We keep hearing from site investigation crews who have to test dykes, tailings and mud flats, where a truck sinks and nobody should stand beside the machine. They want a small tracked cone penetration test rig, driven and run by remote control. We'd build each one to a single customer's order, about four a year, so a crew far from us has to be able to replace worn or broken items with ordinary tools.

It must push a 5 cm² cone, scaled from ASTM D5778 and reading tip, sleeve and pore pressure, to 30 m with 10 kN at the cone. The push is a steady 20 mm/s without pauses, and nobody walks up to the rig until it's over. Getting the cone back from full depth should take under 15 minutes. The push has to stay within 2 degrees of vertical on ground that slopes up to 8 degrees, fore and aft or sideways. If the radio drops out or someone hits stop, everything stops and holds.

Ready to work it should weigh under 2,000 kg and press on the ground with less than 25 kPa on average. It travels on a trailer, so keep it within 1.9 m wide, 2.7 m long and 2.3 m high, and make each lashing point good for 0.8 g of the whole machine on one strap. It should do 5 km/h on the flat and climb a 1 in 3 ramp. Expect mud, rain, grit and full sun. We're a fabrication and machine shop. Our mill takes nothing over 1,300 × 650 mm, and four machines a year won't carry production tooling.

# The design

**Thirty metres without a joint**

The push decides the layout. At 20 mm/s, 30 m takes 25 minutes, and nobody may touch the rig in that time. One-metre screwed rods would need thirty joints and a person or a robot to make them. So the rod is one stainless tube, 15 x 3 mm, wound on a drum, with the cone's cable in its 9 mm bore. At 10 kN its 113 mm² carry 88 MPa.

A drum that kept this tube elastic at 800 MPa would need a radius of 193,000 x 7.5 / 800 = 1,800 mm, which is 3.6 m across. That is more than the rig may measure in any direction. I accept yielding and take a drum 800 mm across. The coil's centre line has a radius of 389.5 mm, so 12.5 turns hold 30.6 m in one layer, and a depth of 210 mm is enough. The price at each coiling is 7.5 / 389.5 = 1.9% strain on the drum, and 7.5 / 300 = 2.5% in the tighter bow that leads to it. The rod therefore needs a straightener, and it is a wear part. The straightener has five hardened 90 mm rollers, two of them set by worm screw jacks. Two grooved track rollers lead the rod into the drum's back, past a fixed guard that keeps the turns in.

**Gripping the tube**

A hydraulic jaw with a 500 mm stroke would let go sixty times on the way down, and each regrip breaks the steady rate. Two driven wheels never let go, but they put the whole squeeze on one spot of a thin tube. I use two endless chains with vee pads, driven by 12-tooth sprockets and kept in step by a pair of gears. At least six pads a side share the clamp's force.

Three 36 mm pistons at 160 bar give 48.9 kN, or 48.2 kN less the return springs. In 90° vees at a friction of 0.15 that holds 2 x 0.15 x 48.2 / sin 45° = 20.5 kN. I estimate 2.8 kN of friction in chains and rollers, still to be measured. So 10 kN at the cone, without soil drag on the rod, needs 12.8 kN x 49.1 mm / 2 = 314 N m a shaft, against the gear motors' rated 400. Each drive chain then pulls 6.4 kN of its allowed 7.6. Port reliefs cap the feed at about 13.8 kN down and 15.1 kN up, both under the grip. But 15.1 kN puts 7.55 on each chain, barely inside its 7.6, so the upward relief has to be lowered, or set by a measured pull, before release. The clamp's force runs through recirculating roller chains on two hard skates, so the drive chains only pull.

One turn of a sprocket moves 305 mm of rod. At 10 rpm that is 51 mm/s, and 30 m come back in ten minutes.

Between the acetal guide and the foot's sole the rod stands free for 369 mm. It buckles there at π² x 193,000 x 2,163 / 369² = 30 kN.

**Where the thrust goes**

With the mast amidships, the whole weight would resist the push. But engine and pumps form a stack a metre long down the middle, and the drum needs open space, so the mast goes on the front. Without ballast the drawn pieces come to about 1,750 kg, and fuel, oil, water and hoses to some 70 more, so the rig should weigh about 1,820 kg, or 17.9 kN. With its centre of mass estimated 1,123 mm ahead of the rear idlers, and the rod 1,848 mm ahead, the nose would lift at about 10.9 kN. The controller has to stop the feed an eighth below that, since the ground slopes and gives, and 9.5 kN is too little. Ground anchors would hold the nose down, but they need someone beside the machine, on ground where nobody should stand. So six 15 mm plates, 120 kg in all, are screwed to the cross frame's front, 1,984 mm ahead of the rear idlers. They add 1.3 kN, the nose lifts at about 12 kN, and the stop is set at 10.5 kN. With 200 kg the rig would pass 2,000 kg. With 120 it weighs about 1,940 kg and presses with 23 kPa on average, but with some 54 kPa under the tracks' front ends, so sinking there has to be tried in mud. Two sockets in the cross frame take ground anchors where the ground bears a crew.

**Holding the mast upright**

A carriage slides on two 50 mm columns, driven by one cylinder. It carries a gimbal with separate pitch and roll cylinders. Slanting the whole carrier would need a jack at each corner and lift the tracks off the ground. The rod stands 154 mm ahead of the pitch axis, so 10 kN makes 1.54 kN m. The 40/20 cylinder pulls 18.8 kN at 200 bar. On its shortest lever, 116 mm at one end of travel, that still gives 2.2 kN m. The rod lies in the roll axis's plane, so the push makes no roll torque.

The 50 mm roll pin takes 10 kN on 100 mm at its shoulder, which is 82 MPa. The column bushes see 10 kN x 420 mm over centres 191 mm apart, 11 kN each, or 5 MPa on bronze. A tilt sensor on the mast closes the loop, and load-holding valves lock the lift, pitch and roll cylinders.

**A carrier for mud**

Two 250 mm rubber tracks stand on 1,648 mm between idlers: with the ballast, 19.0 kN / 0.82 m² = 23 kPa. A 1 in 3 ramp then asks for 6.0 kN, plus some 1.9 kN of rolling drag. The two drives give 2 x 1,000 N m / 149 mm = 13.4 kN.

Engine, pumps, track drives, track rollers, belts, chains, lift and levelling cylinders, valves and nearly all electrics are bought, because a crew can get most of those without us. What we make suits four a year. The carrier is mostly laser-cut S355, welded and painted. The plates of the push unit and head are bare 304, screwed together where they must come apart, since mud and washing would strip paint there. Pads and skates are milled from 450 HB plate. The rod's adapter is turned from quenched and tempered 420: a full pull puts 15.1 - 2.8 = 12.3 kN on its 59 mm² ledge under the union nut, or 209 MPa, about where 304 yields. Plates too big for the mill get their edges broken on the router. Hood and side panels are vacuum-formed ASA, which needs one simple tool each.

**Hoses, cable and getting it together**

The track hoses run in clips beside the engine and through grommets. The mast's hoses and loom hang in loops long enough for lift and tilt. The clamp drains straight to the tank, because its springs can't beat the return line's pressure. The cone's cable leaves the rod's tail, passes a slip ring in the drum's hub and ends in a converter box on the bulkhead. The stop button and the radio's watchdog open one relay. Pump coils, valves and fuel then drop out, and the spring brakes set.

The chassis and track units come first, then engine, pumps and tanks. The carriage is held in the tower while the columns are dropped through it. Gimbal, cross frame, push unit, ballast plates and head follow. The ballast plates, 20 kg each, are hung one by one on two long studs in their upper holes, until the lower screws are in and the upper ones can take the studs' place. The drum goes on with the coil already clamped in it. The free end is led over the rollers and down through pads and guide, and its screwed adapter goes on just before the cone. Taking that adapter off is also how a crew changes rod, guide or wiper.

**Check against the brief**

- Rate and no pauses: met, 20 mm/s in one stroke. Depth: met, with 30,050 mm of feed. The point starts 25 mm above the foot's sole, and on hard ground at 8° the sole's middle stands 165 x tan 8° = 23 mm clear, which leaves 30,002 mm; a feed of just 30 m would fall short by those 48 mm. The coil has about half a metre to spare. That the rod lays itself evenly across the drum's depth is to be tested. Return: met, 10 minutes.
- 10 kN at the cone: not shown at 30 m, to be tested at lesser depths, and only with the ballast or ground anchors; 9.5 kN without. The relief at 105 bar leaves 13.8 - 2.8 = 11.0 kN, with 6.9 kN on each chain, and the friction may reach 3.8 kN. At 98 bar it would leave 10.1 kN, less than the stop. None of this counts the soil's drag on 1.4 m² of rod. At 30 m the stop and the rod's weight leave under 0.8 kN for it, about 0.5 kPa, which even soft clay can exceed, so drag and hold-down must be worked out for the buyer's soils before release.
- Cone: met in size, with a diameter of 25.2 mm, a 60° point and a 75 cm² sleeve. The three readings are to be calibrated.
- Slope of 8°: met for the mast, which tilts 10° each way; the foot's bearing is to be tested. The foot reaches only 20 mm below level ground, so on an 8° nose-down slope it bears on its rear edge, and its middle stops about 4 mm above the ground. A longer foot has to be worked out.
- Within 2° of vertical: to be tested. I estimate 0.2° of play in pitch, and the controller stops at half a degree. That covers only the mast: to show drift at depth the cone needs an inclinometer, which isn't in the model yet.
- Remote control: to be tested. The radio runs tracks, mast, clamp and feed; only the straightener is set by hand, before the push.
- Stop and hold: to be tested on the first machine.
- Mass: to be weighed. I estimate about 1,940 kg ready to work, ballast included, which is only 3% under the limit.
- Ground pressure: hangs on the same weighing, at an estimated 23 kPa on average with the ballast. The weight sits forward, and the front end of the tracks sees about 54.
- Size: met, 1.65 m wide, 2.43 m long, and 2.02 m high with the mast fully raised.
- Lashing: 0.8 g is 15.2 kN with the ballast. The eyes are set out for 20 kN; proof pull to be done.
- Speed and ramp: met, 6 km/h and 13.4 kN against 8.
- Field repair: to be tested. Chains, skates and rod come out with spanners, hex keys and pliers, but a pad's pressed dowels need a punch.
- Mud, rain, grit and sun: to be tested.
- Our tooling: met if the router takes the plates over 1,300 x 650 mm, the longest 1,550, which is to be confirmed. Vacuum forming needs only simple tools.

Three weak spots remain. The rod's life under repeated yielding is unknown, and a bending test has to set how many pushes it may do. The grip needs a friction of at least 0.11 on a full pull, so the wiper must keep mud off the pads, and the depth wheel must catch any slip. And a thin rod can bow where deep mud lies over a dense layer: at 10 kN it tolerates only about 640 mm without side support. What support the softest mud gives is still to be calculated.

design.py (build123d, millimetres) builds the pieces and their assembly, and ends with product, the parts list, where each made piece names the folder of its shop programs. Its other words: bodies: what moves as one, the first standing still; joins: how the copies of a body hold; joints: a tree, each at 0 in the pose drawn; stops: copies that meet at the end of a range; loops: pins that close a linkage; couples: gears, screws, belts and cables; rolls: how it runs on the floor; springs: their two ends; cables: drawn only; order: each copy with the way it comes from, and how far; show: about six seconds of the product at work; along: threaded on before the wire is fixed; digs: goes into the ground; yearly: how many are made in a year; spec: the ratings, loads, sizes and flows of such a product; drives: what moves each axis; tools: tool points with their payload. Part 1 of 6:

FILE: design.py
"""Remote-controlled tracked cone penetration rig with a coiled rod. x across, y rearward, z up; the mast is at the front."""
from functools import cache
from math import acos, asin, atan2, copysign, cos, degrees, dist, hypot, pi, radians, sin, sqrt, tan

from build123d import *


RIGHT, LEFT, BACK, FRONT, UP, DOWN = (1, 0, 0), (-1, 0, 0), (0, 1, 0), (0, -1, 0), (0, 0, 1), (0, 0, -1)
SIDES = (1, -1)
PITCH = {3: 0.5, 4: 0.7, 5: 0.8, 6: 1, 8: 1.25, 10: 1.5, 12: 1.75, 16: 2, 20: 2.5}
CLEAR = {3: 3.4, 4: 4.5, 5: 5.5, 6: 6.6, 8: 9, 10: 11, 12: 13.5, 16: 17.5}
BEARING_BORE, BEARING_D, BEARING_W = 25, 52, 15  # 6205-2RS
BEARING_SEAT, BEARING_SLIP, SHAFT_SEAT = BEARING_D - 0.02, BEARING_D + 0.02, BEARING_BORE + 0.01  # N7, H7 and k5
CLIP_D, CLIP_T = 23.9, 1.2  # circlip DIN 471 for a 25 shaft
EDGE_BREAK, CLAMPING_HOLE = 0.4, CLEAR[5]  # large plates are screwed down, and the cut edges that a hand meets are chamfered so much
BRUSHED_BREAK = 0.3  # on thin sheet that has no hole to be held by

# Tracks; points are (y, z)
TRACK_X, TRACK_W, TRACK_PITCH, TRACK_LINKS, TREADS, CARCASS, TREAD = 700, 250, 72, 59, 58, 14, 16
FRONT_IDLER, REAR_IDLER, IDLER_R, IDLER_W = (15, 158), (1663.4, 158), 128, 72  # taut: the cords run 59 x 72 = 4248 round the three wheels
SPROCKET, SPROCKET_R, SPROCKET_TEETH, SPROCKET_T = (430, 405), 142, 13, 25
ROLLERS, ROLLER_R, ROLLER_W = [(235 + 170 * k, 101.6) for k in range(8)], 72, 132  # they sink 0.4 into the rubber
AXLE_D, FACE_SEAL_D, FACE_SEAL_W, AXLE_THREAD = 25, 56, 12, 26
AXLE_SHIM = 0.5  # each axle is so much short of its welded gap at each end, and is shimmed as measured
KEEPER_T, KEEPER_SCREW, KEEPER_TURNS, ROLLER_SCREW = 4, 45, (25, 155), 26
BEAM_GAP, BEAM_TOP, BEAM_OUTER_T, BEAM_INNER_T, BEAM_TOP_T = 164, 240, 8, 15, 10
BEAM_FROM, BEAM_TO, BEAM_GUSSETS = 160, 1478, (215, 610)
FORK_GAP, FORK_T, FORK_FROM, FORK_PLAY = 142, 10, 1250, 0.5
FORK_SLACK, FORK_TAKE_UP, RAIL_FROM, RAIL_TOP, RAIL_W, RAIL_H = 50, 15, 1190, 142, 12, 20  # let right back, the idler slackens the belt by 100
TENSION_Z, TENSION_LUG_Y, FORK_LUG_Y, TENSION_LUG_T = 185, 1000, 1510, 20
ADJUSTER_D, ADJUSTER_L, ADJUSTER_FLOOR, ADJUSTER_RAM_D = 84, 400, 230, 36
DRIVE_PILOT, DRIVE_PCD, HUB_PILOT, HUB_PCD, DRIVE_BOLTS = 140, 175, 160, 184, 8
CROSS_TUBES, CROSS_TUBE_Z, CROSS_TUBE, CROSS_TUBE_WALL, CROSS_TUBE_R = (680, 1120), 280, 80, 10, 15
FLANGE_BOLTS, FLANGE_T = [(y, z) for y in (-60, 60) for z in (-42, 42)], 15
BEAM_BOLTS = [(tube + y, CROSS_TUBE_Z + z) for tube in CROSS_TUBES for y, z in FLANGE_BOLTS]
BEAM_INSIDE, BEAM_OUTSIDE = TRACK_X - BEAM_GAP / 2 - BEAM_INNER_T, TRACK_X + BEAM_GAP / 2 + BEAM_OUTER_T

# Chassis and engine bay
BODY_X, SIDE_T, FLOOR_Z, FLOOR_T, BAY_TOP = 436, 10, 205, 15, 540
FRONT_Y, FRONT_T, BULKHEAD_Y, BULKHEAD_T, BULKHEAD_TOP = 315, 15, 480, 6, 950
SIDE_TO, NOSE_X, NOSE_Y, NOSE_T, NOSE_TOP = 1258, 250, 1438, 6, 622
INSIDE_X, BEARER_Z = BODY_X - SIDE_T, CROSS_TUBE_Z + CROSS_TUBE / 2
ENGINE_FEET, CRANK_Z, MOUNT_H, FLYWHEEL_Y = [(x, y) for x in (-185, 185) for y in CROSS_TUBES], 470, 30, 1200
PUMP_BOLTS = [(-73, 0), (73, 0)]  # SAE B two-bolt flange, 146 apart
TANK_X, TANK_W, TANK_L, TANK_H, TANK_T, TANK_BASE_T = 325, 170, 390, 460, 3, 5
TANK_Y = sum(CROSS_TUBES) / 2
DRAIN_D, WELL_DRAINS, FILTER_AT, FILTER_D, SUCTION_Z, SUCTION_D = 20, [(x, 455) for x in (-395, -195, 0, 195, 395)], (0, 130), 70, 55, 42
COOLER_BOLTS, LOUVRE_W = [(x, z) for x in (-265, 165) for z in (590, 890)], 22
OUTLETS = [(x, 591 + 28 * k) for x in (-188, -50, 88) for k in range(12)]  # 0.1 m2, ahead of the cooler
LOW_INLETS, HIGH_INLETS = [(x, 235 + 30 * k) for x in (-75, 75) for k in range(5)], [(x, 405 + 30 * k) for x in (-190, 190) for k in range(6)]
WING_INLETS = [(0, 265 + 30 * k) for k in range(10)]  # 0.1 m2 in all, with the opening round the pumps
WING_CLAMPING = [(0, 235), (0, 565)]
BAFFLE_X, BAFFLE_T, BULKHEAD_SCREWS = 205, 3, [(412, z) for z in (700, 815, 930)]  # the screws blank three spare fixing holes beside the controls
PUMP_X, PUMP_H, PUMP_SECTION, CHARGE_PUMP_L, GEAR_PUMP_X, GEAR_PUMP_L, PUMP_FLANGE_T = 58, 140, 146, 30, 42, 50, 14
GEAR_PUMPS_FROM = PUMP_FLANGE_T + 2 * PUMP_SECTION + CHARGE_PUMP_L
COVER_X, COVER_Z, COVER_H, COVER_TO, COVER_T, COVER_FLANGE = 112, 480, 190, 1655, 3, 38  # the pumps stand through the nose, under a cover
COVER_SCREWS, NOSE_BACK = [(x, COVER_Z + z) for x in (-137, 137) for z in (-70, 70)], NOSE_Y + NOSE_T / 2
FLOOR_LIP, CHASSIS_EYE_T, EYE_HOLE, FRONT_EYES_X, REAR_EYES_X = 12, 15, (36, -5), 390, 228
PULLEYS, BELT_GUARD_GAP = [((0, -20), 65), ((-50, 230), 45), ((-165, 130), 60)], 12  # crank, water pump, alternator
SILENCER, SILENCER_D, SHIELD_GAP, SHIELD_T, SHIELD_SCREWS = (150, 720), 130, 12, 1, (750, 880, 1010)
BATTERY, BATTERY_L, BATTERY_W, BATTERY_H, BATTERY_SCREWS = (165, 1320), 207, 175, 175, [(0, -98), (0, 98)]  # EN 50342-2 LB1
BATTERY_POSTS = [(75, -55), (-75, -55)]
VALVE_X, VALVE_Z, VALVE_SLICE, VALVE_H, VALVE_D, VALVE_FOOT, PORT_L = 295, 435, 45, 80, 95, 10, 18
VALVE_SCREWS, VALVE_PORTS, INLET_PORTS = [(-103, 0), (103, 0)], (20, -20), (38, 76)
UNITS = {"controller": (-353, 800), "radio": (-345, 630), "relay": (235, 870), "fuses": (360, 700), "power": (95, 400)}  # (x, z) behind the bulkhead
HOSE_HOLE, WIRE_HOLE, VALVE_HOLE, GROMMET_D = (200, 425), (345, 500), (VALVE_X - 1.5 * VALVE_SLICE, 295), 60
LOOP_HOSE_D, BUNDLE_BEND, LOOP_Z = 21, 95, 442  # the tracks' hoses are DN 12 for 350 bar, which bends to a radius of 90
VALVE_HOLES = [(s * VALVE_HOLE[0], VALVE_HOLE[1]) for s in SIDES]
LOOM_HOLES = [(s * x, z) for x, z in (HOSE_HOLE, WIRE_HOLE) for s in SIDES] + VALVE_HOLES
STOP_AT, KEY_AT, METER_AT, LAMPS_AT = (345, 868), (272, 750), (345, 803), [(292, 914), (365, 914), (288, 808)]
BOX_AT, BOX_W, BOX_H, BOX_D, BOX_WALL, LID_T = (300, 610), 100, 90, 45, 8, 3
BOARD_W, BOARD_H, BOARD_T, BOX_FLOOR, BOARD_SEAT = 72, 62, 1.6, 12, 17
GLANDS, GASKET_T, GASKET_GAP = [(-14, 32), (14, 32)], 1, 0.8
BOARD_HOLES, LID_HOLES = [(x, y) for x in (-31, 31) for y in (-26, 26)], [(x, y) for x in (-44, 44) for y in (-39, 39)]
BOX_HOLES = [(-20, 0), (20, 0)]

# Clips for hoses and leads. A run is (clip, places along it, its level, the side that the clip's tab lies on)
CLIP_SIZES, BAND_T, BAND_W, EXHAUST_STAND_OFF = {"Bundle clip": 42, "Loom clip": 20, "Drain clip": 16, "Hose clip": 12, "Lead clip": 6, "Exhaust clamp": 38}, 2, 14, 20
CLIP_RISE = {name: d / 2 + BAND_T + 0.5 + EXHAUST_STAND_OFF * (name == "Exhaust clamp") for name, d in CLIP_SIZES.items()}
CLIP_REACH = {name: d / 2 + 11 for name, d in CLIP_SIZES.items()}
HOSE_RAIL_X, HOSE_RAIL_T, HOSE_RAIL_Y, HOSE_RAIL_TOP = HOSE_HOLE[0] + CLIP_RISE["Bundle clip"], 6, (760, 1050), 535
TRAVEL_RUN, OIL_RUN = ("Bundle clip", (780, 1030), HOSE_HOLE[1], 1), ("Hose clip", (780, 1030), 385, -1)  # on both rails
COIL_RUN, DRAIN_RUN = ("Hose clip", (850, 960), 474, -1), ("Drain clip", (850, 960), 500, 1)  # on the left rail
DATA_RUN, LOOM_RUN, VALVE_RUN = ("Lead clip", (-190, -20, 150), 545, -1), ("Loom clip", (-190, -20, 150), 495, -1), ("Drain clip", (-120, 40), 240, 1)  # behind the bulkhead
BATTERY_RUN, SIDE_RUN, EXHAUST_RUN = ("Loom clip", (780, 1020), 255, 1), ("Loom clip", (450,), 590, -1), ("Exhaust clamp", (300, 540), 0, 1)  # on the floor, both sides, the nose's left wing

# Hood and side panels: the rim and the scoops are arcs about one axis along x, the hood's top about another
HOOD_AXIS, RIM_R, SKIN = (640, -158), 1130, 4
TOP_AXIS, HOOD_R, HOOD_CROWN = (570, -100), 1176, 4000
HOOD_X, HOOD_FROM, HOOD_TO, HOOD_DATUM, HOOD_DRAFT, HOOD_SHOULDER = 437, 473, 1431, BULKHEAD_TOP + 10, 3, 65
PANEL_FROM, PANEL_SEAM, PANEL_TO, PANEL_LOW = 488, 1060, 1258, (676, 455)
SCOOP_R, SCOOP_DEPTH, SCOOP_END, SCOOP_RAMP = (1040, 1058, 1116), 18, 1028, 30
FRONT_PANEL_SCREWS = [(515, 700), (515, 835), (1035, 560), (1035, 770)]
REAR_PANEL_SCREWS = [(1090, 540), (1090, 740), (1235, 490), (1235, 640)]
PANEL_HOLE = 8  # wide, under rubber washers, so that the panels can grow in the sun
HINGE, HINGES_X, HINGE_W, LEAF_T, HOOD_OPEN, BOND = (1448, 618), (-150, 150), 60, 3, 85, 0.05
LEAF_HOLES = [(-18, -26), (18, -26)]
HINGE_SCREWS = [(hinge_x + x, HINGE[1] + z) for hinge_x in HINGES_X for x, z in LEAF_HOLES]
LATCH_Z, LATCH_STROKE, STRIKE_T, STRIKE_GAP, STAY_EYE = BULKHEAD_TOP - 12, 12, 2, 4, (1180, 640)

# Lift tower, carriage and gimbal
TOWER_X, TOWER_FROM, TOWER_TOP, TOWER_TOP_T = 160, 185, 1045, 15
COLUMN_X, COLUMN_Y, COLUMN_D, BUSH_D, BUSH_L = 110, 235, 50, 58, 45
WIPER_W, COLUMN_WIPER_D, SLEEVE_BORE = 7, 60, 56  # the open seat of a steel-cased wiper, ISO 6195 type B
SLEEVE_D, SLEEVE_Z, SLEEVE_L, CARRIAGE_T, SHELF_T = 80, 450, 250, 15, 15
LIFT_STROKE, LIFT_UP, LIFT_BOLTS = 300, 130, [(x, y) for x in (-24, 24) for y in (-24, 24)]
LIFT = (LIFT_UP - LIFT_STROKE, LIFT_UP)
CARRIAGE_Y = COLUMN_Y - SLEEVE_D / 2 - CARRIAGE_T
CARRIAGE_RIB_X, CARRIAGE_RIB_T, CARRIAGE_RIB_H = 40, 12, 60
GIMBAL, GIMBAL_W, GIMBAL_L, GIMBAL_H, TILT = (-31, 460), 130, 107, 100, 10
ARM_X, ARM_T, TRUNNION_D, TRUNNION_BUSH_D, TRUNNION_DEPTH = 73, 15, 30, 36, 30
ARM_RISE, PIN_ACCESS_D = 170, 40  # the top of an arm's root above the pitch axis, and the way through it for the lower pitch pin and its socket
CARRIAGE_CLAMPING = [(s * ARM_X, GIMBAL[1] + 40) for s in SIDES]  # under the arms
PITCH_LOW, PITCH_HIGH, LUG_X, LUG_T = (110, 545), (110, 810), 19.5, 12
ROLL_LOW, ROLL_HIGH, ROLL_Y, EYE_W, PIN_D, PIN_GRIP = (450, 465), (275, 770), -67, 25, 20, 51
TILT_CLAMPING = (0, 620)
BUSH_TIGHT, BUSH_PLAY, PIN_TIGHT = 0.09, 0.15, 0.06  # a bush's bore closes by as much as it is tight
GROUND_PIN_D, EYE_BORE, ROLL_PIN_D = PIN_D - 0.02, PIN_D + 0.02, COLUMN_D - 0.02  # the pitch lugs are reamed in line to 20 H7
ROLL_PIN_FILLET = 3  # at its shoulder; the gimbal's front bush is pressed so far under the face
TILT_PLATE_Y, TILT_PLATE_T, EYE_SEAT = -36.5, 15, 25  # a plate and its boss are as thick as the eye's seat

# Mast; points are (x, z), and x = 0, y = ROD_Y is the rod's line
ROD_Y, ROD_D, ROD_WALL, DEPTH = -185, 15, 3, 30050  # the feed starts with the point 25 above the foot's sole
MAST_W, MAST_T = 160, 12
MAST_GAP, MAST_FRONT, MAST_BACK = MAST_W - 2 * MAST_T, ROD_Y - MAST_W / 2, ROD_Y + MAST_W / 2
DECK_Z, CROSS_T, CROSS_X, POST_X, POST_FOOT = 522, 10, 775, 400, 358
WING_X, WING_Y, POST_RIB_X, LASHING_EYE = 505, ROD_Y, 425, (410, -255)  # beyond WING_X the frame stays ahead of the tracks at every lift and tilt
MAST_BOLTS, MAST_SHIM = [(-157, 565), (157, 565)], 1  # the push unit bears on the rear cross plate, and is shimmed as measured at the front
REAR_CROSS_T, ROLL_FLANGE_T, ROLL_SPIGOT = 12, 8, 80  # the mast hangs by the rear cross plate on the roll pin, which is welded round both flange and spigot
FRAME_FRONT, FRAME_BACK = MAST_FRONT - MAST_SHIM, MAST_BACK + REAR_CROSS_T
BALLAST, BALLAST_T, BALLAST_PLATES, BALLAST_SCREWS = (-405, 405, 305, 515), 15, 6, [(s * 385, z) for s in SIDES for z in (395, 495)]  # 120 kg, which keeps the nose down on a full push
FOOT_Z, FOOT_D, FOOT_T, FOOT_TUBE, GUIDE_TUBE, FOOT_FLANGE_T = 150, 330, 10, 70, 35, 15
FOOT_BOLTS, FOOT_TOP, HOME_Z = [(-62, 0), (62, 0), (0, -58), (0, 58)], DECK_Z - CROSS_T - FOOT_FLANGE_T, 365
FOOT_GUSSETS, FOOT_CLAMPING_R = (45, 135, 225, 315), 130  # one clamping hole lies under each gusset
MOUTH_D, MOUTH_L, MOUTH_SOCKET, FUNNEL = 52, 32, 4, (46, 26.4)
SOIL_WAYS, GUIDE_OUTLETS, GUIDE_OUTLET_D, FOOT_OUTLETS, FOOT_OUTLET_D = (LEFT, BACK), (430, 457, 484), 16, (197, 470), 25
CROSS_RIB_X, GUIDE_SCREWS, GUIDE_FLANGE_T, GUIDE_SLEEVE_D = 95, [(0, -32), (0, 32)], 8, 8
PUSH_TOP, TOP_BAR_T = 1193, 15
BAR_SCREWS, BLOCK_SCREWS = [(x, PUSH_TOP - TOP_BAR_T / 2) for x in (-120, -47, 47, 120)], [(x, z + 50) for x, z in MAST_BOLTS]
SPACER_BARS, SPARE_HOLES = [(-218, 977), (-218, 844)], {10: [(-48, 1037), (48, 1037)], 8: [(-70, 552), (70, 552), (161, 773), (236, 915)]}
CHAIN_X, CHAIN_PITCH, CHAIN_TEETH, CHAIN_SPAN, CHAIN_ROLLER, CHAIN_PIN = 76, 25.4, 12, 15, 15.88, 8  # ANSI 80 hollow pin
CHAIN_R, DRIVE_Z = CHAIN_PITCH / 2 / sin(pi / CHAIN_TEETH), 719
IDLER_Z = DRIVE_Z + CHAIN_SPAN * CHAIN_PITCH
TENSION_SCREWS = [(s * CHAIN_X, y) for s in SIDES for y in (-50, 50)]  # (x, y)
CHAIN_PIN_D, CHAIN_PIN_L = 11.2, 32.5  # the hollow pin, 34 long in the joining link
INNER_LINK_H, OUTER_LINK_H = 24.1, 20.8  # the link plates of ANSI 80
PAD_L, PAD_W, PAD_SLOT, PAD_ROOT, PAD_FACE, PAD_BACK, PAD_CORNER, PAD_PIN_L, PAD_HOLE = 23.5, 55, 35, 12.5, 22, 12.5, 3.5, 20, CHAIN_PIN - 0.02
CHAIN_PUSH = 1.2  # the skates push the chains in so far, so that a pad is off the rod when it tips over a sprocket
PAD_GROOVE = CHAIN_X - CHAIN_R - CHAIN_PUSH
GEAR_MODULE, GEAR_TEETH, GEAR_W, GEAR_BACKLASH, SHAFT_D = 4, 38, 30, 0.3, 30
KEY_W, KEY_H, KEY_DEPTH, SHAFT_KEYS = 8, 7, 4, [(20, 80, SHAFT_D), (-125, 56, BEARING_BORE)]  # DIN 6885: middle, length, shaft
KEYWAY_W, KEYWAY_DEPTH = KEY_W + 0.08, 3.3  # in the hubs: DIN 6885, D10
MOTOR_PILOT, MOTOR_BOLTS = 82.55, [(0, -53.2), (0, 53.2)]  # SAE A two-bolt flange
MOTOR_PORTS, HOSE_END_L = [(x, 62, 190) for x in (-18, 18)], 55
HOUSING_D, HOUSING_T, HOUSING_SPIGOT, END_FLOAT = 130, 16, 70, 2.5  # room behind each bearing, for a washer at the front and a wave spring at the rear
BACKING_D, BACKING_PITCH, BACKING_LINKS = 10, 12.7, 38  # the roller chain that runs round each skate, under the pads' backs
SKATE_R, SKATE_PINS, SKATE_PIN_D, SKATE_PIN_PLAY, SKATE_PIN_END, SPACER_D, CLAMP = 18.5, (868, 962), 25, 0.04, 5, 32, 15
SKATE_PIN_X, BACKING_R = PAD_GROOVE + PAD_BACK + BACKING_D + SKATE_R, SKATE_R + BACKING_D / 2
SKATE_L = BACKING_PITCH * BACKING_LINKS / 2 - pi * BACKING_R
CLAMP_Z, YOKE_T, YOKE_BAR_X, YOKE_BAR_T = sum(SKATE_PINS) / 2, 12, 165, 25
CLAMP_X, CLAMP_L, CLAMP_H, PISTON_D, PISTON_PITCH, PISTON_BORE, SEAL_LEAD_IN = 215, 90, 160, 36, 48, 55, 0.8
PISTON_LAND, PISTON_GROOVE_D, PISTON_GROOVE_W, PISTON_CORD, BACK_UP_T = 8, 31, 5.5, 3, 1.4  # for an O-ring, with a back-up ring on its air side
CLAMP_PRESSURE, PUSH_RELIEF, PULL_RELIEF = 160, 105, 115  # bar, as the valve banks are set
SPRING_Y, SPRING_D, SPRING_WIRE, SPRING_COILS, SPRING_L, SPRING_FREE = 42, 20, 3, 18, 70, 105  # each returns the clamp with 327 N when shut and 187 N when open
SPRING_SCREW_L = CLAMP_X - YOKE_BAR_X + SPRING_L  # the shoulder of an ISO 7379 screw, which guides the spring
CLAMP_SCREWS, GALLERY_X, GALLERY_LOW = [(x, CLAMP_Z + z) for x in (235, 268) for z in (-58, 58)], PISTON_BORE + 2, PISTON_PITCH - 10
DEPTH_WHEEL_D, DEPTH_Z = 200 / pi, 596  # 200 mm a turn where the tyre is squeezed on the rod
TYRE_SEAT, TYRE_W, TYRE_SQUEEZE = 56, 12, 0.4
DEPTH_X, ENCODER_SCREWS = -(DEPTH_WHEEL_D + ROD_D) / 2, [(-92, 580), (-92, 612)]
TILT_SCREWS, JUNCTION, UNIT_SCREWS = [(-200, 900), (-150, 900)], (195, 915), [(0, -50), (0, 50)]

# Straightener head
HEAD_Z, HEAD_X, HEAD_TOP, EYE = PUSH_TOP + MAST_T, 185, 1717, (42, 1752)
HEAD_SCREWS = [(x, y) for x in (-112, 128) for y in (-30, 30)]
GROOVE_ROLLER_D, GROOVE_ROLLER_W, GROOVE_OFFSET, BOW_Z, BOW_R = 90, 30, 46.5, 1490, 300
NEEDLE_D, NEEDLE_RACE_D, FORK_W = 37, 25, 60
HORN_X, HORN_LOW, HORN_TOP = -240, 1660, 1808  # the rear plate's horn carries the lay arm
FIXED_ROLLERS = [(-GROOVE_OFFSET, 1270), (-GROOVE_OFFSET, BOW_Z), (-BOW_R + (BOW_R - GROOVE_OFFSET) * cos(pi / 4), BOW_Z + (BOW_R - GROOVE_OFFSET) * sin(pi / 4))]
JACK_Z, ADJUST, OVERBEND = (1385, 1655), [(0, 25), (-10, 15)], (5, 0)  # the lower roller straightens by pressing the rod past its line
SET_ROLLERS = [(GROOVE_OFFSET, JACK_Z[0]), (-BOW_R + sqrt((BOW_R + GROOVE_OFFSET) ** 2 - (JACK_Z[1] - BOW_Z) ** 2), JACK_Z[1])]
JACK_SCREWS, WORM, FORK_ROOT, FORK_BACK, HANDLE_R = [(y, z) for y in (-32, 32) for z in (-58, 38)], (30, -28), 53, 75, 54

# Drum and rod; the drum's own z points out of its face
DRUM_AT, DRUM_LEAN, DRUM_TURN = (-306, -508, 1490), 7.5, 12
DRUM_R, DRUM_DEPTH, DRUM_FACE_T, RIM_T, SPOKES, SPOKE_W, SPOKE_AT = 400, 210, 6, 3, 5, 56, 33
HUB_D, HUB_L, HUB_SPIGOT, HUB_BEARINGS, DRAG_Z = 90, 170, 76, (-75, -150), -160
COIL_TURNS, COIL_PITCH, COIL_R, TAIL_R, TAIL_ANGLE, TAIL_TWIST, TAIL_L = 12.5, 15.05, DRUM_R - RIM_T - ROD_D / 2, 220, 42, -20, 110
COIL_END, BOW_LAP = -DRUM_FACE_T - ROD_D / 2 - 0.5, 50  # the bow lies so many degrees along the first turn
TAIL_CLAMP_AT, TAIL_SCREWS, HUB_HOLE = -8, [(362, -22), (362, 22)], (SPOKE_AT + 108, -22)
CAP_PCD, CAP_T, CAP_DEPTH, CABLE_HOLE = 64, 3, 12, 10
FACE_HOLES = [(360, -70, 10), (377, -70, 6)]  # (r, angle, d)
GUARD_T, GUARD_Z, GUARD_RIBS, GUARD_NOTCH, DRUM_AXLE_D = 3, -DRUM_DEPTH - 4, (60, 180, 300), (340, 112, 165), 50  # the notch: r, from and to degrees
COLLAR_D, COLLAR_L, COLLAR_SCREWS = 70, 36, (0, 120)
GUARD_CLAMPING_R = 320  # one hole under each rib
LAY_ROLLER_D, LAY_ROLLER_W, LAY_RACE_D, LAY_OFFSET, LAY_GROOVE = 52, 22.6, 29, 31.5, 16  # track roller LFR5204-16
LAY_AT, LAY_SLOPE, LAY_TURN, LAY_SPACER_L = (-142, 1788), 12, 3.5, 59  # where the rod passes on the lay arm, how it falls, and how it is turned toward the drum
LAY_GRIP = LAY_ROLLER_W + LAY_SPACER_L + MAST_T - 0.1
DRUM = Pos(DRUM_AT) * Rot(0, 0, -DRUM_TURN) * Rot(90 - DRUM_LEAN, 0, 0)
DRUM_AXIS = Plane(DRUM).z_dir
AXLE_ROOT = (MAST_FRONT - DRUM_AT[1]) / DRUM_AXIS.Y
AXLE_AT, AXLE_MITRE = Vector(DRUM_AT) + DRUM_AXIS * AXLE_ROOT, degrees(acos(-DRUM_AXIS.Y))
AXLE_HOLE = round(AXLE_AT.X), round(AXLE_AT.Z)

# 5 cm2 cone to ASTM D5778, scaled; its own z starts at the point
CONE_Z, CONE_D, CONE_H, CONE_SHOULDER, FILTER_H, SEAL_GAP, FRICTION_L = 175, 25.2, 21.8, 3.5, 4, 2.1, 95
CELL_FROM, CELL_TO, ADAPTER_L, TIP_THREAD, ROD_THREAD = 42, 190, 44, 15, 14
FILTER_TO, TIP_NECK, TIP_NECK_L, TIP_SEAT = CONE_H + CONE_SHOULDER + FILTER_H, 9.6, 3, 12.5
LAND_D, SEAL_BORE, SEAL_ROOT, SLEEVE_SEALS = 20, 20.5, 17.6, (37, 118.2)  # both of the sleeve's seals run on one bore, so its end areas are equal
SLEEVE_THREAD, SLEEVE_SEAT, SLEEVE_THREAD_L, NOSE_D = 18, 93, 12, 16.6  # the sleeve screws home on a collar between the two waists
SLEEVE_TAPPED, ADAPTER_SEAL, PORE_Z = SLEEVE_SEAT - SLEEVE_THREAD_L - 3, -5.5, CELL_FROM + TIP_THREAD + 5
WAISTS, WAIST_ENDS, LEAD_HOLE = (13, 14), ((70, SLEEVE_SEAT - SLEEVE_THREAD_L), (SLEEVE_SEAT + 4, 112)), 3  # for the tip, and for tip and sleeve together
GAUGE_Z = [sum(ends) / 2 for ends in WAIST_ENDS]
SPIGOT_D, SPIGOT_L, COLLAR_H, NECK_D, UNION_THREAD, UNION_L = 15, 11, 4, 18.6, 22, 15
PLUG_D, SOCKET_L, SOCKET_PROUD, PIN_HOLE, PIN_HOLE_Z = 10, 24, 2, 2.5, COLLAR_H + 2.5  # the socket stands out of the cell, so that fingers reach the plug's lock
SOCKET_Z = CELL_TO + SOCKET_PROUD - SOCKET_L
FRICTION_FROM, ROD_FROM, ROD_TO = FILTER_TO + SEAL_GAP, CONE_Z + CELL_TO + ADAPTER_L - ROD_THREAD, JACK_Z[0] + 15  # the rod runs straight from the lower set roller down


# Sketches, features and places

def at(point, axis=UP, x=None):
    return Location(Plane(origin=point, z_dir=axis, x_dir=x))


def across(y, x=0, z=0):
    """A plate drawn in (x, z), with its middle at y."""
    return at((x, y, z), FRONT, RIGHT)


def along(x, y=0, z=0):
    """A plate drawn in (y, z), with its middle at x."""
    return at((x, y, z), RIGHT, BACK)


def polar(r, angle, centre=(0, 0)):
    return centre[0] + r * cos(radians(angle)), centre[1] + r * sin(radians(angle))


def circle_of(diameter, count, centre=(0, 0), start=0):
    return [polar(diameter / 2, start + 360 * k / count, centre) for k in range(count)]


def moved(points, centre):
    return [(centre[0] + u, centre[1] + v) for u, v in points]


def mirrored(half):
    return half + [(-p[0], *p[1:]) for p in reversed(half) if p[0]]


def outline(corners, plane=Plane.XY):
    """A polygon; a third number rounds that corner."""
    if sum(a[0] * b[1] - b[0] * a[1] for a, b in zip(corners, corners[1:] + corners[:1])) < 0:
        corners = corners[::-1]
    points, turns = [Vector(*c[:2]) for c in corners], []
    for corner, p, before, after in zip(corners, points, points[-1:] + points, points[1:] + points[:1]):
        u, v, r = (before - p).normalized(), (after - p).normalized(), corner[2] if len(corner) > 2 else 0
        half = radians(u.get_angle(v)) / 2
        turns.append((p + u * r / tan(half), p + (u + v).normalized() * (r / sin(half) - r), p + v * r / tan(half)) if r else (p,))
    edges = [Edge.make_three_point_arc(*t) for t in turns if len(t) == 3] + [Edge.make_line(a[-1], b[0]) for a, b in zip(turns, turns[1:] + turns[:1]) if (a[-1] - b[0]).length > 1e-6]
    return plane * Face(Wire(edges))


def oblong(x0, x1, y0, y1, r=0, plane=Plane.XY):
    return outline([(x, y, r) if r else (x, y) for x, y in ((x0, y0), (x1, y0), (x1, y1), (x0, y1))], plane)


def discs(points, d, plane=Plane.XY):
    return Sketch([plane * Pos(*p) * Face(Wire.make_circle(d / 2)) for p in points])


def slots(places, length, width, angle=0):
    slot = oblong(-(length + width) / 2, (length + width) / 2, -width / 2, width / 2, width / 2)
    return Sketch([(p if isinstance(p, Location) else Location(p, angle)) * slot for p in places])


def section(corners):
    """The half section (radius, z) of a round piece."""
    return outline(corners, Plane.XZ)


def strip(spine, t, r):
    """Sheet of thickness t along the middle line spine, bent with the inside radius r."""
    with BuildSketch() as sketch:
        with BuildLine():
            FilletPolyline(*spine, radius=r + t / 2)
            offset(amount=t / 2, side=Side.BOTH, kind=Kind.ARC)
        make_face()
        for end, before in ((spine[0], spine[1]), (spine[-1], spine[-2])):
            with Locations(Location(end, degrees(atan2(end[1] - before[1], end[0] - before[0])))):
                Rectangle(t, 2 * t, align=(Align.MIN, Align.CENTER), mode=Mode.SUBTRACT)
    return sketch.sketch


def plate(sketch, t):
    extrude(Pos(0, 0, -t / 2) * sketch, t, dir=UP)


def pierce(sketch):
    extrude(Pos(0, 0, -200) * sketch, 400, dir=UP, mode=Mode.SUBTRACT)


def holes(points, d):
    pierce(discs(points, d))


def bores(places, d, depth):
    with Locations(*places):
        Cylinder(d / 2, depth, align=(Align.CENTER, Align.CENTER, Align.MAX), mode=Mode.SUBTRACT)


def tapped(places, d, depth):
    """Blind threads, with the core hole running on under them."""
    bores(places, d, depth)
    bores(places, d - PITCH[d], depth + 2.5 * PITCH[d])


def block(x0, x1, y0, y1, z0, z1, r=0, mode=Mode.ADD):
    extrude(oblong(x0, x1, y0, y1, r, Plane.XY.offset(z0)), z1 - z0, mode=mode)


def barrel(start, axis, d, length, mode=Mode.ADD):
    with Locations(at(start, axis)):
        Cylinder(d / 2, length, align=(Align.CENTER, Align.CENTER, Align.MIN), mode=mode)


def hexagon(af, z=0):
    with BuildSketch(Plane.XY.offset(z)) as sketch:
        RegularPolygon(af / 2, 6, major_radius=False)
    return sketch.sketch


# Standard parts

@cache
def cap_screw(d, length):
    head, key = {3: (5.5, 2.5), 4: (7, 3), 5: (8.5, 4), 6: (10, 5), 8: (13, 6), 10: (16, 8), 12: (18, 10), 16: (24, 14)}[d]
    with BuildPart() as part:
        revolve(section([(0, -length), (d / 2, -length), (d / 2, 0), (head / 2, 0), (head / 2, d), (0, d)]))
        extrude(hexagon(key, d), -0.55 * d, mode=Mode.SUBTRACT)
    return part.part


@cache
def bolt(d, length):
    af, height = {8: (13, 5.3), 10: (16, 6.4), 12: (18, 7.5), 16: (24, 10)}[d]
    with BuildPart() as part:
        extrude(hexagon(af), height)
        barrel((0, 0, 0), DOWN, d, length)
    return part.part


@cache
def button_screw(d, length):
    with BuildPart() as part:
        revolve(section([(0, -length), (d / 2, -length), (d / 2, 0), (0.875 * d, 0), (0.875 * d, 0.1 * d), (0.72 * d, 0.33 * d), (0.38 * d, 0.55 * d), (0, 0.55 * d)]))
        extrude(hexagon(2 * d / 3, 0.55 * d), -0.35 * d, mode=Mode.SUBTRACT)
    return part.part


@cache
def set_screw(d, length):
    with BuildPart() as part:
        revolve(section([(0, -length), (d / 2 - 0.6, -length), (d / 2, 0.6 - length), (d / 2, 0), (0, 0)]))
        extrude(hexagon(d / 2), -0.4 * length, mode=Mode.SUBTRACT)
    return part.part


@cache
def nut(d, af, height, collar=0):
    with BuildPart() as part:
        extrude(hexagon(af), height)
        if collar:
            barrel((0, 0, height), UP, 0.9 * af, collar)
        holes([(0, 0)], d)
    return part.part


@cache
def ring(bore, d, length):
    with BuildPart() as part:
        revolve(section([(bore / 2, 0), (d / 2, 0), (d / 2, length), (bore / 2, length)]))
    return part.part


@cache
def o_ring(bore, cord):
    with BuildPart() as part:
        Torus((bore + cord) / 2, cord / 2)
    return part.part


def make_chain_pin():
    r = CHAIN_PIN / 2
    with BuildPart() as part:
        revolve(section([(0, 0), (r - 0.8, 0), (r, 0.8), (r, PAD_PIN_L - 0.8), (r - 0.8, PAD_PIN_L), (0, PAD_PIN_L)]))
    return part.part


def make_key(length):
    with BuildPart() as part:
        extrude(slots([(0, 0)], length - KEY_W, KEY_W), KEY_H)
    return part.part


def make_gland():
    with BuildPart() as part:
        revolve(section([(3, -8), (6, -8), (6, 0), (6, 5.5), (8.3, 5.5), (8.3, 17), (6, 22), (3, 22)]))
        extrude(hexagon(15), 3.5)
        holes([(0, 0)], 7)
    return part.part


def make_grommet(t):
    r, z = GROMMET_D / 2, t / 2
    with BuildPart() as part:
        revolve(section([(r - 4, -z - 2), (r + 3, -z - 2), (r + 3, -z), (r, -z), (r, z), (r + 3, z), (r + 3, z + 2), (r - 4, z + 2)]))
    return part.part


def make_cable_bush():
    r = CABLE_HOLE / 2 + 0.6
    with BuildPart() as part:
        revolve(section([(2.5, -10), (r, -10), (r, 0), (7.5, 0), (7.5, 2), (2.5, 2)]))
    return part.part


@cache
def make_clip(name):
    """A lined band round what runs along y, with its tab on z = 0 toward +x."""
    d, rise, reach = CLIP_SIZES[name], CLIP_RISE[name], CLIP_REACH[name]
    with BuildPart() as part:
        block(-3, reach + 9, -BAND_W / 2, BAND_W / 2, 0, BAND_T)
        block(-3, 3, -BAND_W / 2, BAND_W / 2, 0, rise)
        barrel((0, -BAND_W / 2, rise), BACK, d + 2 * BAND_T, BAND_W)
        barrel((0, -BAND_W / 2, rise), BACK, d, BAND_W, Mode.SUBTRACT)
        holes([(reach, 0)], CLEAR[6])
    return part.part


def clip_holes(*runs):
    """The screws of these runs, as (along, level)."""
    return [(u, level + side * CLIP_REACH[name]) for name, places, level, side in runs for u in places]


def make_circlip():
    with BuildPart() as part:
        add(ring(CLIP_D, 30, CLIP_T))
        pierce(oblong(0, 20, -1.5, 1.5))
    return part.part


def make_grease_nipple():
    with BuildPart() as part:
        extrude(hexagon(7), 3)
        revolve(section([(0, -6), (3, -6), (3, 0), (2.4, 3), (2.4, 6), (3.25, 7.5), (2, 10), (0, 10)]))
    return part.part


def make_spring_screw():
    length = SPRING_SCREW_L
    with BuildPart() as part:
        revolve(section([(0, -length - 16), (5, -length - 16), (5, -length), (6, -length), (6, 0), (9, 0), (9, 8), (0, 8)]))
        extrude(hexagon(6, 8), -5, mode=Mode.SUBTRACT)
    return part.part


# Track units

def belt_line(grow, wheels=((FRONT_IDLER, IDLER_R), (REAR_IDLER, IDLER_R), (SPROCKET, SPROCKET_R))):
    """A belt's inner face, grown outward."""
    normals = [degrees(atan2(b[1] - a[1], b[0] - a[0]) - acos((ra - rb) / dist(a, b))) % 360 for (a, ra), (b, rb) in zip(wheels, wheels[1:] + wheels[:1])]
    with BuildLine() as line:
        for k, (centre, r) in enumerate(wheels):
            CenterArc(centre, r + grow, normals[k - 1], (normals[k] - normals[k - 1]) % 360)
            Line(polar(r + grow, normals[k], centre), polar(wheels[(k + 1) % 3][1] + grow, normals[k], wheels[(k + 1) % 3][0]))
    return line.wire()


@cache
def belt_links(shift, count=TRACK_LINKS):
    """A place on the cord line for each link, y pointing outward; link 0 lies on top of the sprocket."""
    cord = belt_line(CARCASS / 2)
    first = cord.param_at_point((*polar(SPROCKET_R + CARCASS / 2, 90, SPROCKET), 0))
    spots = [(first + (k + shift) / count) % 1 for k in range(count)]
    return [at(cord @ s, UP, (cord % s) * (-1 if (cord % first).X < 0 else 1)) for s in spots]


def belt_blocks(corners, places):
    return Sketch([place * outline(corners) for place in places])


def make_track():
    top = CARCASS / 2 + TREAD + 3
    tread, lug = [(-27, 2), (27, 2), (18, top), (-18, top)], [(-7, -32), (7, -32), (19, -4), (-19, -4)]
    links, treads, half = belt_links(0.5), belt_links(0.5, TREADS), TRACK_W / 2
    lanes = [(tread, treads[::2], -half, 110), (tread, treads[1::2], half - 110, 110), (lug, links, -42, 22), (lug, links, 20, 22)]
    with BuildPart() as part:
        plate(Face(belt_line(CARCASS), [belt_line(0)]), TRACK_W)
        extrude(Pos(0, 0, -15) * belt_blocks([(-20, -12), (20, -12), (20, 12), (-20, 12)], belt_links(0)), 30, mode=Mode.SUBTRACT)
        for corners, places, start, width in lanes:
            extrude(Pos(0, 0, start) * belt_blocks(corners, places), width)
        extrude(Face(belt_line(CARCASS + TREAD)), TRACK_W, both=True, mode=Mode.INTERSECT)
    return part.part


def beam_foot():
    """The nose and the scalloped lower edge that both beam sides share."""
    lobes = [p for y, _ in ROLLERS for p in ((y - 38, 42, 36), (y + 38, 42, 36), (y + 85, 92, 40))]
    return [(75, 262, 60), (-5, 245, 40), (-48, 158, 70), (-10, 100, 50), (130, 100, 60), *lobes[:-2], (BEAM_TO, 42, 36), (BEAM_TO, BEAM_TOP - 6, 8)]


KEEPER_SCREWS = [polar(KEEPER_SCREW, turn, idler) for turn, idler in zip(KEEPER_TURNS, (FRONT_IDLER, REAR_IDLER))]
ROLLER_SCREWS = moved(ROLLERS, (0, ROLLER_SCREW))


def make_outer_beam():
    with BuildPart() as part:
        plate(outline([*beam_foot(), (220, BEAM_TOP - 6, 200)]), BEAM_OUTER_T)
        holes([FRONT_IDLER, *ROLLERS], CLEAR[12])
        holes(KEEPER_SCREWS[:1], 8)
        holes(ROLLER_SCREWS, 6)
    return part.part


def make_inner_beam():
    y, z = SPROCKET
    pads = [(1230, BEAM_TOP - 6, 20), (1205, 350, 15), (1035, 350, 15), (1010, BEAM_TOP - 6, 20), (790, BEAM_TOP - 6, 20), (765, 350, 15)]
    with BuildPart() as part:
        plate(outline([*beam_foot(), *pads, (625, 350, 30), (y + 70, z + 115, 100), (y - 60, z + 115, 100), (200, 350, 20), (160, 250, 20)]), BEAM_INNER_T)
        holes([FRONT_IDLER, *ROLLERS], CLEAR[12])
        holes([SPROCKET], DRIVE_PILOT + 0.5)
        holes(circle_of(DRIVE_PCD, DRIVE_BOLTS, SPROCKET), CLEAR[10])
        holes(BEAM_BOLTS, 12)
    return part.part


def make_beam_top():
    with BuildPart() as part:
        plate(oblong(-BEAM_GAP / 2, BEAM_GAP / 2, BEAM_FROM, BEAM_TO), BEAM_TOP_T)
        pierce(oblong(-30, 30, TENSION_LUG_Y - 110, TENSION_LUG_Y - 25, 15))  # for the grease gun
    return part.part


def make_beam_gusset():
    with BuildPart() as part:
        plate(outline([(0, 0), (BEAM_GAP - 4, 0), (BEAM_GAP - 4, 8), (60, 100, 10), (0, 100)]), 8)
    return part.part


def make_fork_cheek():
    """Its tail slides between the rail and the beam's top."""
    (y, z), low, top = REAR_IDLER, RAIL_TOP + FORK_PLAY, BEAM_TOP - BEAM_TOP_T - FORK_PLAY
    neck = BEAM_TO + FORK_SLACK + 20
    with BuildPart() as part:
        plate(outline([(FORK_FROM, low, 6), (neck, low, 30), (y - 40, z - 52, 40), (y + 50, z - 52, 46), (y + 50, z + 45, 46), (neck, top, 40), (FORK_FROM, top, 6)]), FORK_T)
        holes([REAR_IDLER], CLEAR[12])
        holes(KEEPER_SCREWS[1:], 8)
    return part.part


def make_fork_rail():
    with BuildPart() as part:
        block(-RAIL_W / 2, RAIL_W / 2, RAIL_FROM, BEAM_TO, RAIL_TOP - RAIL_H, RAIL_TOP)
    return part.part

def make_tension_lug():
    """A bulkhead in the beam, for the adjuster's foot."""
    top = BEAM_TOP - BEAM_TOP_T
    with BuildPart() as part:
        plate(oblong(-BEAM_GAP / 2, BEAM_GAP / 2, TENSION_Z - 50, top), TENSION_LUG_T)
        holes([(0, TENSION_Z)], 22)
    return part.part


def make_fork_lug():
    """The fork's crosshead; its corners clear the last roller."""
    with BuildPart() as part:
        plate(outline(mirrored([(38, TENSION_Z - 35, 10), (38, TENSION_Z - 9, 6), (FORK_GAP / 2, TENSION_Z - 9), (FORK_GAP / 2, TENSION_Z + 38)])), TENSION_LUG_T)
        holes([(0, TENSION_Z)], CLEAR[12])
    return part.part


def make_track_adjuster():
    """A grease cylinder inside its caged recoil spring; z runs rearward from the lug."""
    r, bore = ADJUSTER_D / 2, ADJUSTER_RAM_D / 2 + 0.05
    with BuildPart() as part:
        revolve(section([(0, -52), (4, -52), (4, -36), (10, -36), (10, 0), (r, 0), (r, 15), (r - 2, 15), (r - 2, 330), (r, 330), (r, 345), (30, 345), (30, ADJUSTER_L), (bore, ADJUSTER_L), (bore, ADJUSTER_FLOOR), (0, ADJUSTER_FLOOR)]))
    return part.part


ADJUSTER_RAM_END = FORK_LUG_Y - TENSION_LUG_Y - TENSION_LUG_T


def make_adjuster_ram():
    with BuildPart() as part:
        barrel((0, 0, ADJUSTER_RAM_END), DOWN, ADJUSTER_RAM_D, ADJUSTER_RAM_END - ADJUSTER_FLOOR - FORK_SLACK)
        bores([at((0, 0, ADJUSTER_RAM_END))], 12, AXLE_THREAD)
    return part.part


def wheel_section(width, outside):
    """A wheel with a face seal in each side; outside runs from the lower face to the middle."""
    r, seal, z = AXLE_D / 2 + 0.05, FACE_SEAL_D / 2 + 0.2, width / 2
    half = [(r, FACE_SEAL_W - z), (seal, FACE_SEAL_W - z), (seal, -z), *outside]
    return section(half + [(r, -z) for r, z in reversed(half)])


def make_track_roller():
    with BuildPart() as part:
        revolve(wheel_section(ROLLER_W, [(ROLLER_R - 2, -ROLLER_W / 2), (ROLLER_R, 2 - ROLLER_W / 2), (ROLLER_R, -45), (38, -45)]))
    return part.part


def make_idler():
    with BuildPart() as part:
        revolve(wheel_section(IDLER_W, [(42, -IDLER_W / 2), (60, -18), (IDLER_R - 3, -18), (IDLER_R, -15)]))
    return part.part


def make_axle(length, wheel):
    """The wheel's shaft with its two seal carriers."""
    r, seal, z, face = AXLE_D / 2, FACE_SEAL_D / 2, length / 2, wheel / 2
    half = [(0, -z), (18, -z), (19, 1 - z), (19, -face - 1), (seal, -face - 1), (seal, FACE_SEAL_W - face - 0.1), (r, FACE_SEAL_W - face - 0.1)]
    with BuildPart() as part:
        revolve(section(half + [(r, -z) for r, z in reversed(half)]))
        bores([at((0, 0, s * z), (0, 0, s)) for s in SIDES], 12, AXLE_THREAD)
    return part.part


AXLE_L, REAR_AXLE_L = BEAM_GAP - 2 * AXLE_SHIM, FORK_GAP - 2 * AXLE_SHIM


def make_roller_axle():
    return make_axle(AXLE_L, ROLLER_W)


def make_front_axle():
    return make_axle(AXLE_L, IDLER_W)


def make_rear_axle():
    return make_axle(REAR_AXLE_L, IDLER_W)


def make_keeper():
    with BuildPart() as part:
        plate(outline([(62, 0, 8), (8, 38, 34), (-36, 30, 30), (-36, -30, 30), (8, -38, 34)]), KEEPER_T)
        holes([(0, 0)], CLEAR[12])
        holes([(KEEPER_SCREW, 0)], CLEAR[8])
    return part.part


def make_roller_keeper():
    with BuildPart() as part:
        plate(outline(mirrored([(0, ROLLER_SCREW + 24, 8), (26, -18, 17)])), KEEPER_T)
        holes([(0, 0)], CLEAR[12])
        holes([(0, ROLLER_SCREW)], CLEAR[6])
    return part.part


def make_sprocket():
    with BuildPart() as part:
        plate(discs([(0, 0)], 2 * SPROCKET_R), SPROCKET_T)
        teeth = [Rot(0, 0, 360 * k / SPROCKET_TEETH) for k in range(SPROCKET_TEETH)]
        plate(belt_blocks([(-16, SPROCKET_R - 5), (16, SPROCKET_R - 5), (6, SPROCKET_R + 17), (-6, SPROCKET_R + 17)], teeth), SPROCKET_T)
        holes([(0, 0)], HUB_PILOT + 0.5)
        holes(circle_of(HUB_PCD, DRIVE_BOLTS), CLEAR[10])
    return part.part


def make_drive_case():
    """Piston motor and spindle of the travel drive; z runs outward from its flange face."""
    with BuildPart() as part:
        revolve(section([(0, -125), (55, -125), (DRIVE_PILOT / 2, -110), (DRIVE_PILOT / 2, 0), (100, 0), (100, 16), (75, 16), (75, 42), (50, 42), (50, 120), (0, 120)]))
        holes(circle_of(DRIVE_PCD, DRIVE_BOLTS), 10)
    return part.part


def make_drive_hub():
    face = BEAM_GAP / 2 - SPROCKET_T / 2
    with BuildPart() as part:
        revolve(section([(50.05, 42.1), (80, 42.1), (80, face - 16), (103, face - 16), (103, face), (HUB_PILOT / 2, face), (HUB_PILOT / 2, 140), (72, 150), (0, 150), (0, 120.1), (50.05, 120.1)]))
        holes(circle_of(HUB_PCD, DRIVE_BOLTS), 10)
        bores([at((*p, 150)) for p in circle_of(90, 2)], 16, 5)
    return part.part


# Chassis

def make_floor():
    with BuildPart() as part:
        plate(outline(mirrored([(TOWER_X, TOWER_FROM, 20), (TOWER_X, FRONT_Y - FLOOR_LIP, 10), (BODY_X + 2, FRONT_Y - FLOOR_LIP, 10), (BODY_X + 2, SIDE_TO + 10), (NOSE_X + 6, NOSE_BACK + FLOOR_LIP)])), FLOOR_T)
        holes([(s * COLUMN_X, COLUMN_Y) for s in SIDES], CLEAR[16])
        holes(moved(BATTERY_SCREWS, BATTERY), 8)
        holes([(x, TANK_Y) for x in (-TANK_X, 0, TANK_X)], 80)  # under the drain plugs
        holes(WELL_DRAINS, 30)  # rain and sand leave the open bay ahead of the bulkhead
        holes([EXHAUST_AT], 50)
        holes([(x, y) for y, x in clip_holes(BATTERY_RUN)], 6)
    return part.part


def make_chassis_eye():
    """For the trailer's straps, 20 kN each. It forks over the floor's edge in the strap's plane; x runs outward from that edge, y up from the floor."""
    under = -FLOOR_T - 0.5
    with BuildPart() as part:
        plate(outline([(0, 0), (-FLOOR_LIP, 0), (-FLOOR_LIP, 80), (0, 80, 10), (72, 22, 30), (72, -42, 30), (-20, -42, 60), (-80, under - 10, 5), (-80, under), (0, under)]), CHASSIS_EYE_T)
        holes([EYE_HOLE], 32)
    return part.part


def make_hose_rail():
    """It stands between engine and tank, and carries the clips of the hoses that pass there."""
    front, rear = HOSE_RAIL_Y
    with BuildPart() as part:
        plate(outline([(front, FLOOR_Z), (rear, FLOOR_Z), (rear, HOSE_RAIL_TOP, 40), (front, HOSE_RAIL_TOP, 40)]), HOSE_RAIL_T)
        pierce(oblong(front + 55, rear - 55, FLOOR_Z + 50, 400, 30))
        holes(clip_holes(TRAVEL_RUN, OIL_RUN, COIL_RUN, DRAIN_RUN), 6)
    return part.part


def make_air_baffle():
    """It keeps the cooler's hot air off the converter box and the controls."""
    with BuildPart() as part:
        plate(outline([(BULKHEAD_Y, 560), (BULKHEAD_Y, 925), (385, 925, 20), (385, 560, 20)]), BAFFLE_T)
        chamfer(part.edges().filter_by(Plane.XY), BRUSHED_BREAK)
    return part.part


def arch(y, r):
    return y, HOOD_AXIS[1] + round(sqrt(r ** 2 - (y - HOOD_AXIS[0]) ** 2))


def make_chassis_side():
    top, seat = [arch(y, SCOOP_R[0] - 12) for y in (SIDE_TO, 1060, 860, 660, BULKHEAD_Y + BULKHEAD_T)], CROSS_TUBE / 2 + 0.15
    with BuildPart() as part:
        plate(outline([(FRONT_Y + FRONT_T, FLOOR_Z), (SIDE_TO, FLOOR_Z), *top, (top[-1][0], BAY_TOP), (FRONT_Y + FRONT_T, BAY_TOP)]), SIDE_T)
        pierce(outline([(560, 690, 20), (990, 580, 20), (990, 750, 20), (800, 815, 20), (560, 825, 20)]))
        for y in CROSS_TUBES:
            pierce(Pos(y, CROSS_TUBE_Z) * oblong(-seat, seat, -seat, seat, CROSS_TUBE_R))
        holes([SPROCKET], GROMMET_D)  # travel hoses
        holes([*FRONT_PANEL_SCREWS, *REAR_PANEL_SCREWS, STAY_EYE, *((y, z) for z, y in clip_holes(SIDE_RUN))], 6)
    return part.part


def make_front_plate():
    with BuildPart() as part:
        plate(outline(mirrored([(BODY_X, FLOOR_Z), (BODY_X, BAY_TOP, 10), (TOWER_X, BAY_TOP, 30), (TOWER_X, TOWER_TOP)])), FRONT_T)
        holes(VALVE_HOLES, GROMMET_D)
        holes([p for s in SIDES for p in moved(VALVE_SCREWS, (s * VALVE_X, VALVE_Z))], 8)
    return part.part


def make_bulkhead():
    with BuildPart() as part:
        plate(outline(mirrored([(INSIDE_X, FLOOR_Z), (INSIDE_X, BAY_TOP), (BODY_X, BAY_TOP), (BODY_X, BULKHEAD_TOP, 5)])), BULKHEAD_T)
        pierce(slots(OUTLETS, 110, LOUVRE_W))
        holes(LOOM_HOLES, GROMMET_D)
        holes(COOLER_BOLTS, CLEAR[8])
        holes([p for centre in UNITS.values() for p in moved(UNIT_SCREWS, centre)], 6)
        holes(clip_holes(DATA_RUN, LOOM_RUN, VALVE_RUN) + BULKHEAD_SCREWS, 6)
        holes([(0, LATCH_Z)], 12.4)
        holes([STOP_AT, KEY_AT, *LAMPS_AT], 22.5)  # IEC 60947-5-1 panel holes
        holes([METER_AT], 52.5)
        holes(moved(BOX_HOLES, BOX_AT), CLEAR[5])
    return part.part


NOSE_SPINE = [(-BODY_X + SIDE_T / 2, SIDE_TO + 2.2), (-NOSE_X, NOSE_Y), (NOSE_X, NOSE_Y), (BODY_X - SIDE_T / 2, SIDE_TO + 2.2)]
LEFT_WING, RIGHT_WING = [Plane((Vector(a) + Vector(b)) / 2, x_dir=way, z_dir=way.cross(Vector(UP))).offset(NOSE_T / 2) for a, b in (NOSE_SPINE[:2], NOSE_SPINE[2:]) for way in [Vector(b) - Vector(a)]]  # inner faces
EXHAUST_AT = tuple(round(v, 1) for v in LEFT_WING.offset(CLIP_RISE["Exhaust clamp"]).origin)[:2]


def make_nose():
    rise, wing = 140, dist(*NOSE_SPINE[:2])
    with BuildPart() as part:
        extrude(strip(NOSE_SPINE, NOSE_T, 10), NOSE_TOP - FLOOR_Z)
        for end, corner in (NOSE_SPINE[:2], NOSE_SPINE[:1:-1]):
            way = Vector(*corner) - Vector(*end)
            extrude(outline([(0, 0), (wing - 25, 0), (0, rise)], Plane((*end, NOSE_TOP - FLOOR_Z), x_dir=way, z_dir=way.cross(Vector(UP)))), NOSE_T / 2, both=True)
        face = Plane.XZ.offset(-NOSE_Y - 10)
        for plane, inlets, length in ((face, LOW_INLETS, 110), (face, HIGH_INLETS, 36), (RIGHT_WING.offset(-10), WING_INLETS, 130)):
            extrude(plane * slots(moved(inlets, (0, -FLOOR_Z)), length, LOUVRE_W), 20, mode=Mode.SUBTRACT)
        extrude(oblong(-COVER_X, COVER_X, COVER_Z - COVER_H / 2 - FLOOR_Z, COVER_Z + COVER_H / 2 - FLOOR_Z, 20, face), 20, mode=Mode.SUBTRACT)
        extrude(discs(moved(HINGE_SCREWS + COVER_SCREWS, (0, -FLOOR_Z)), 6, face), 20, mode=Mode.SUBTRACT)
        extrude(discs([(u, z - FLOOR_Z) for z, u in clip_holes(EXHAUST_RUN)], 6, LEFT_WING.offset(-10)), 20, mode=Mode.SUBTRACT)
        extrude(discs(moved(WING_CLAMPING, (0, -FLOOR_Z)), CLAMPING_HOLE, RIGHT_WING.offset(-10)), 20, mode=Mode.SUBTRACT)
    return part.part
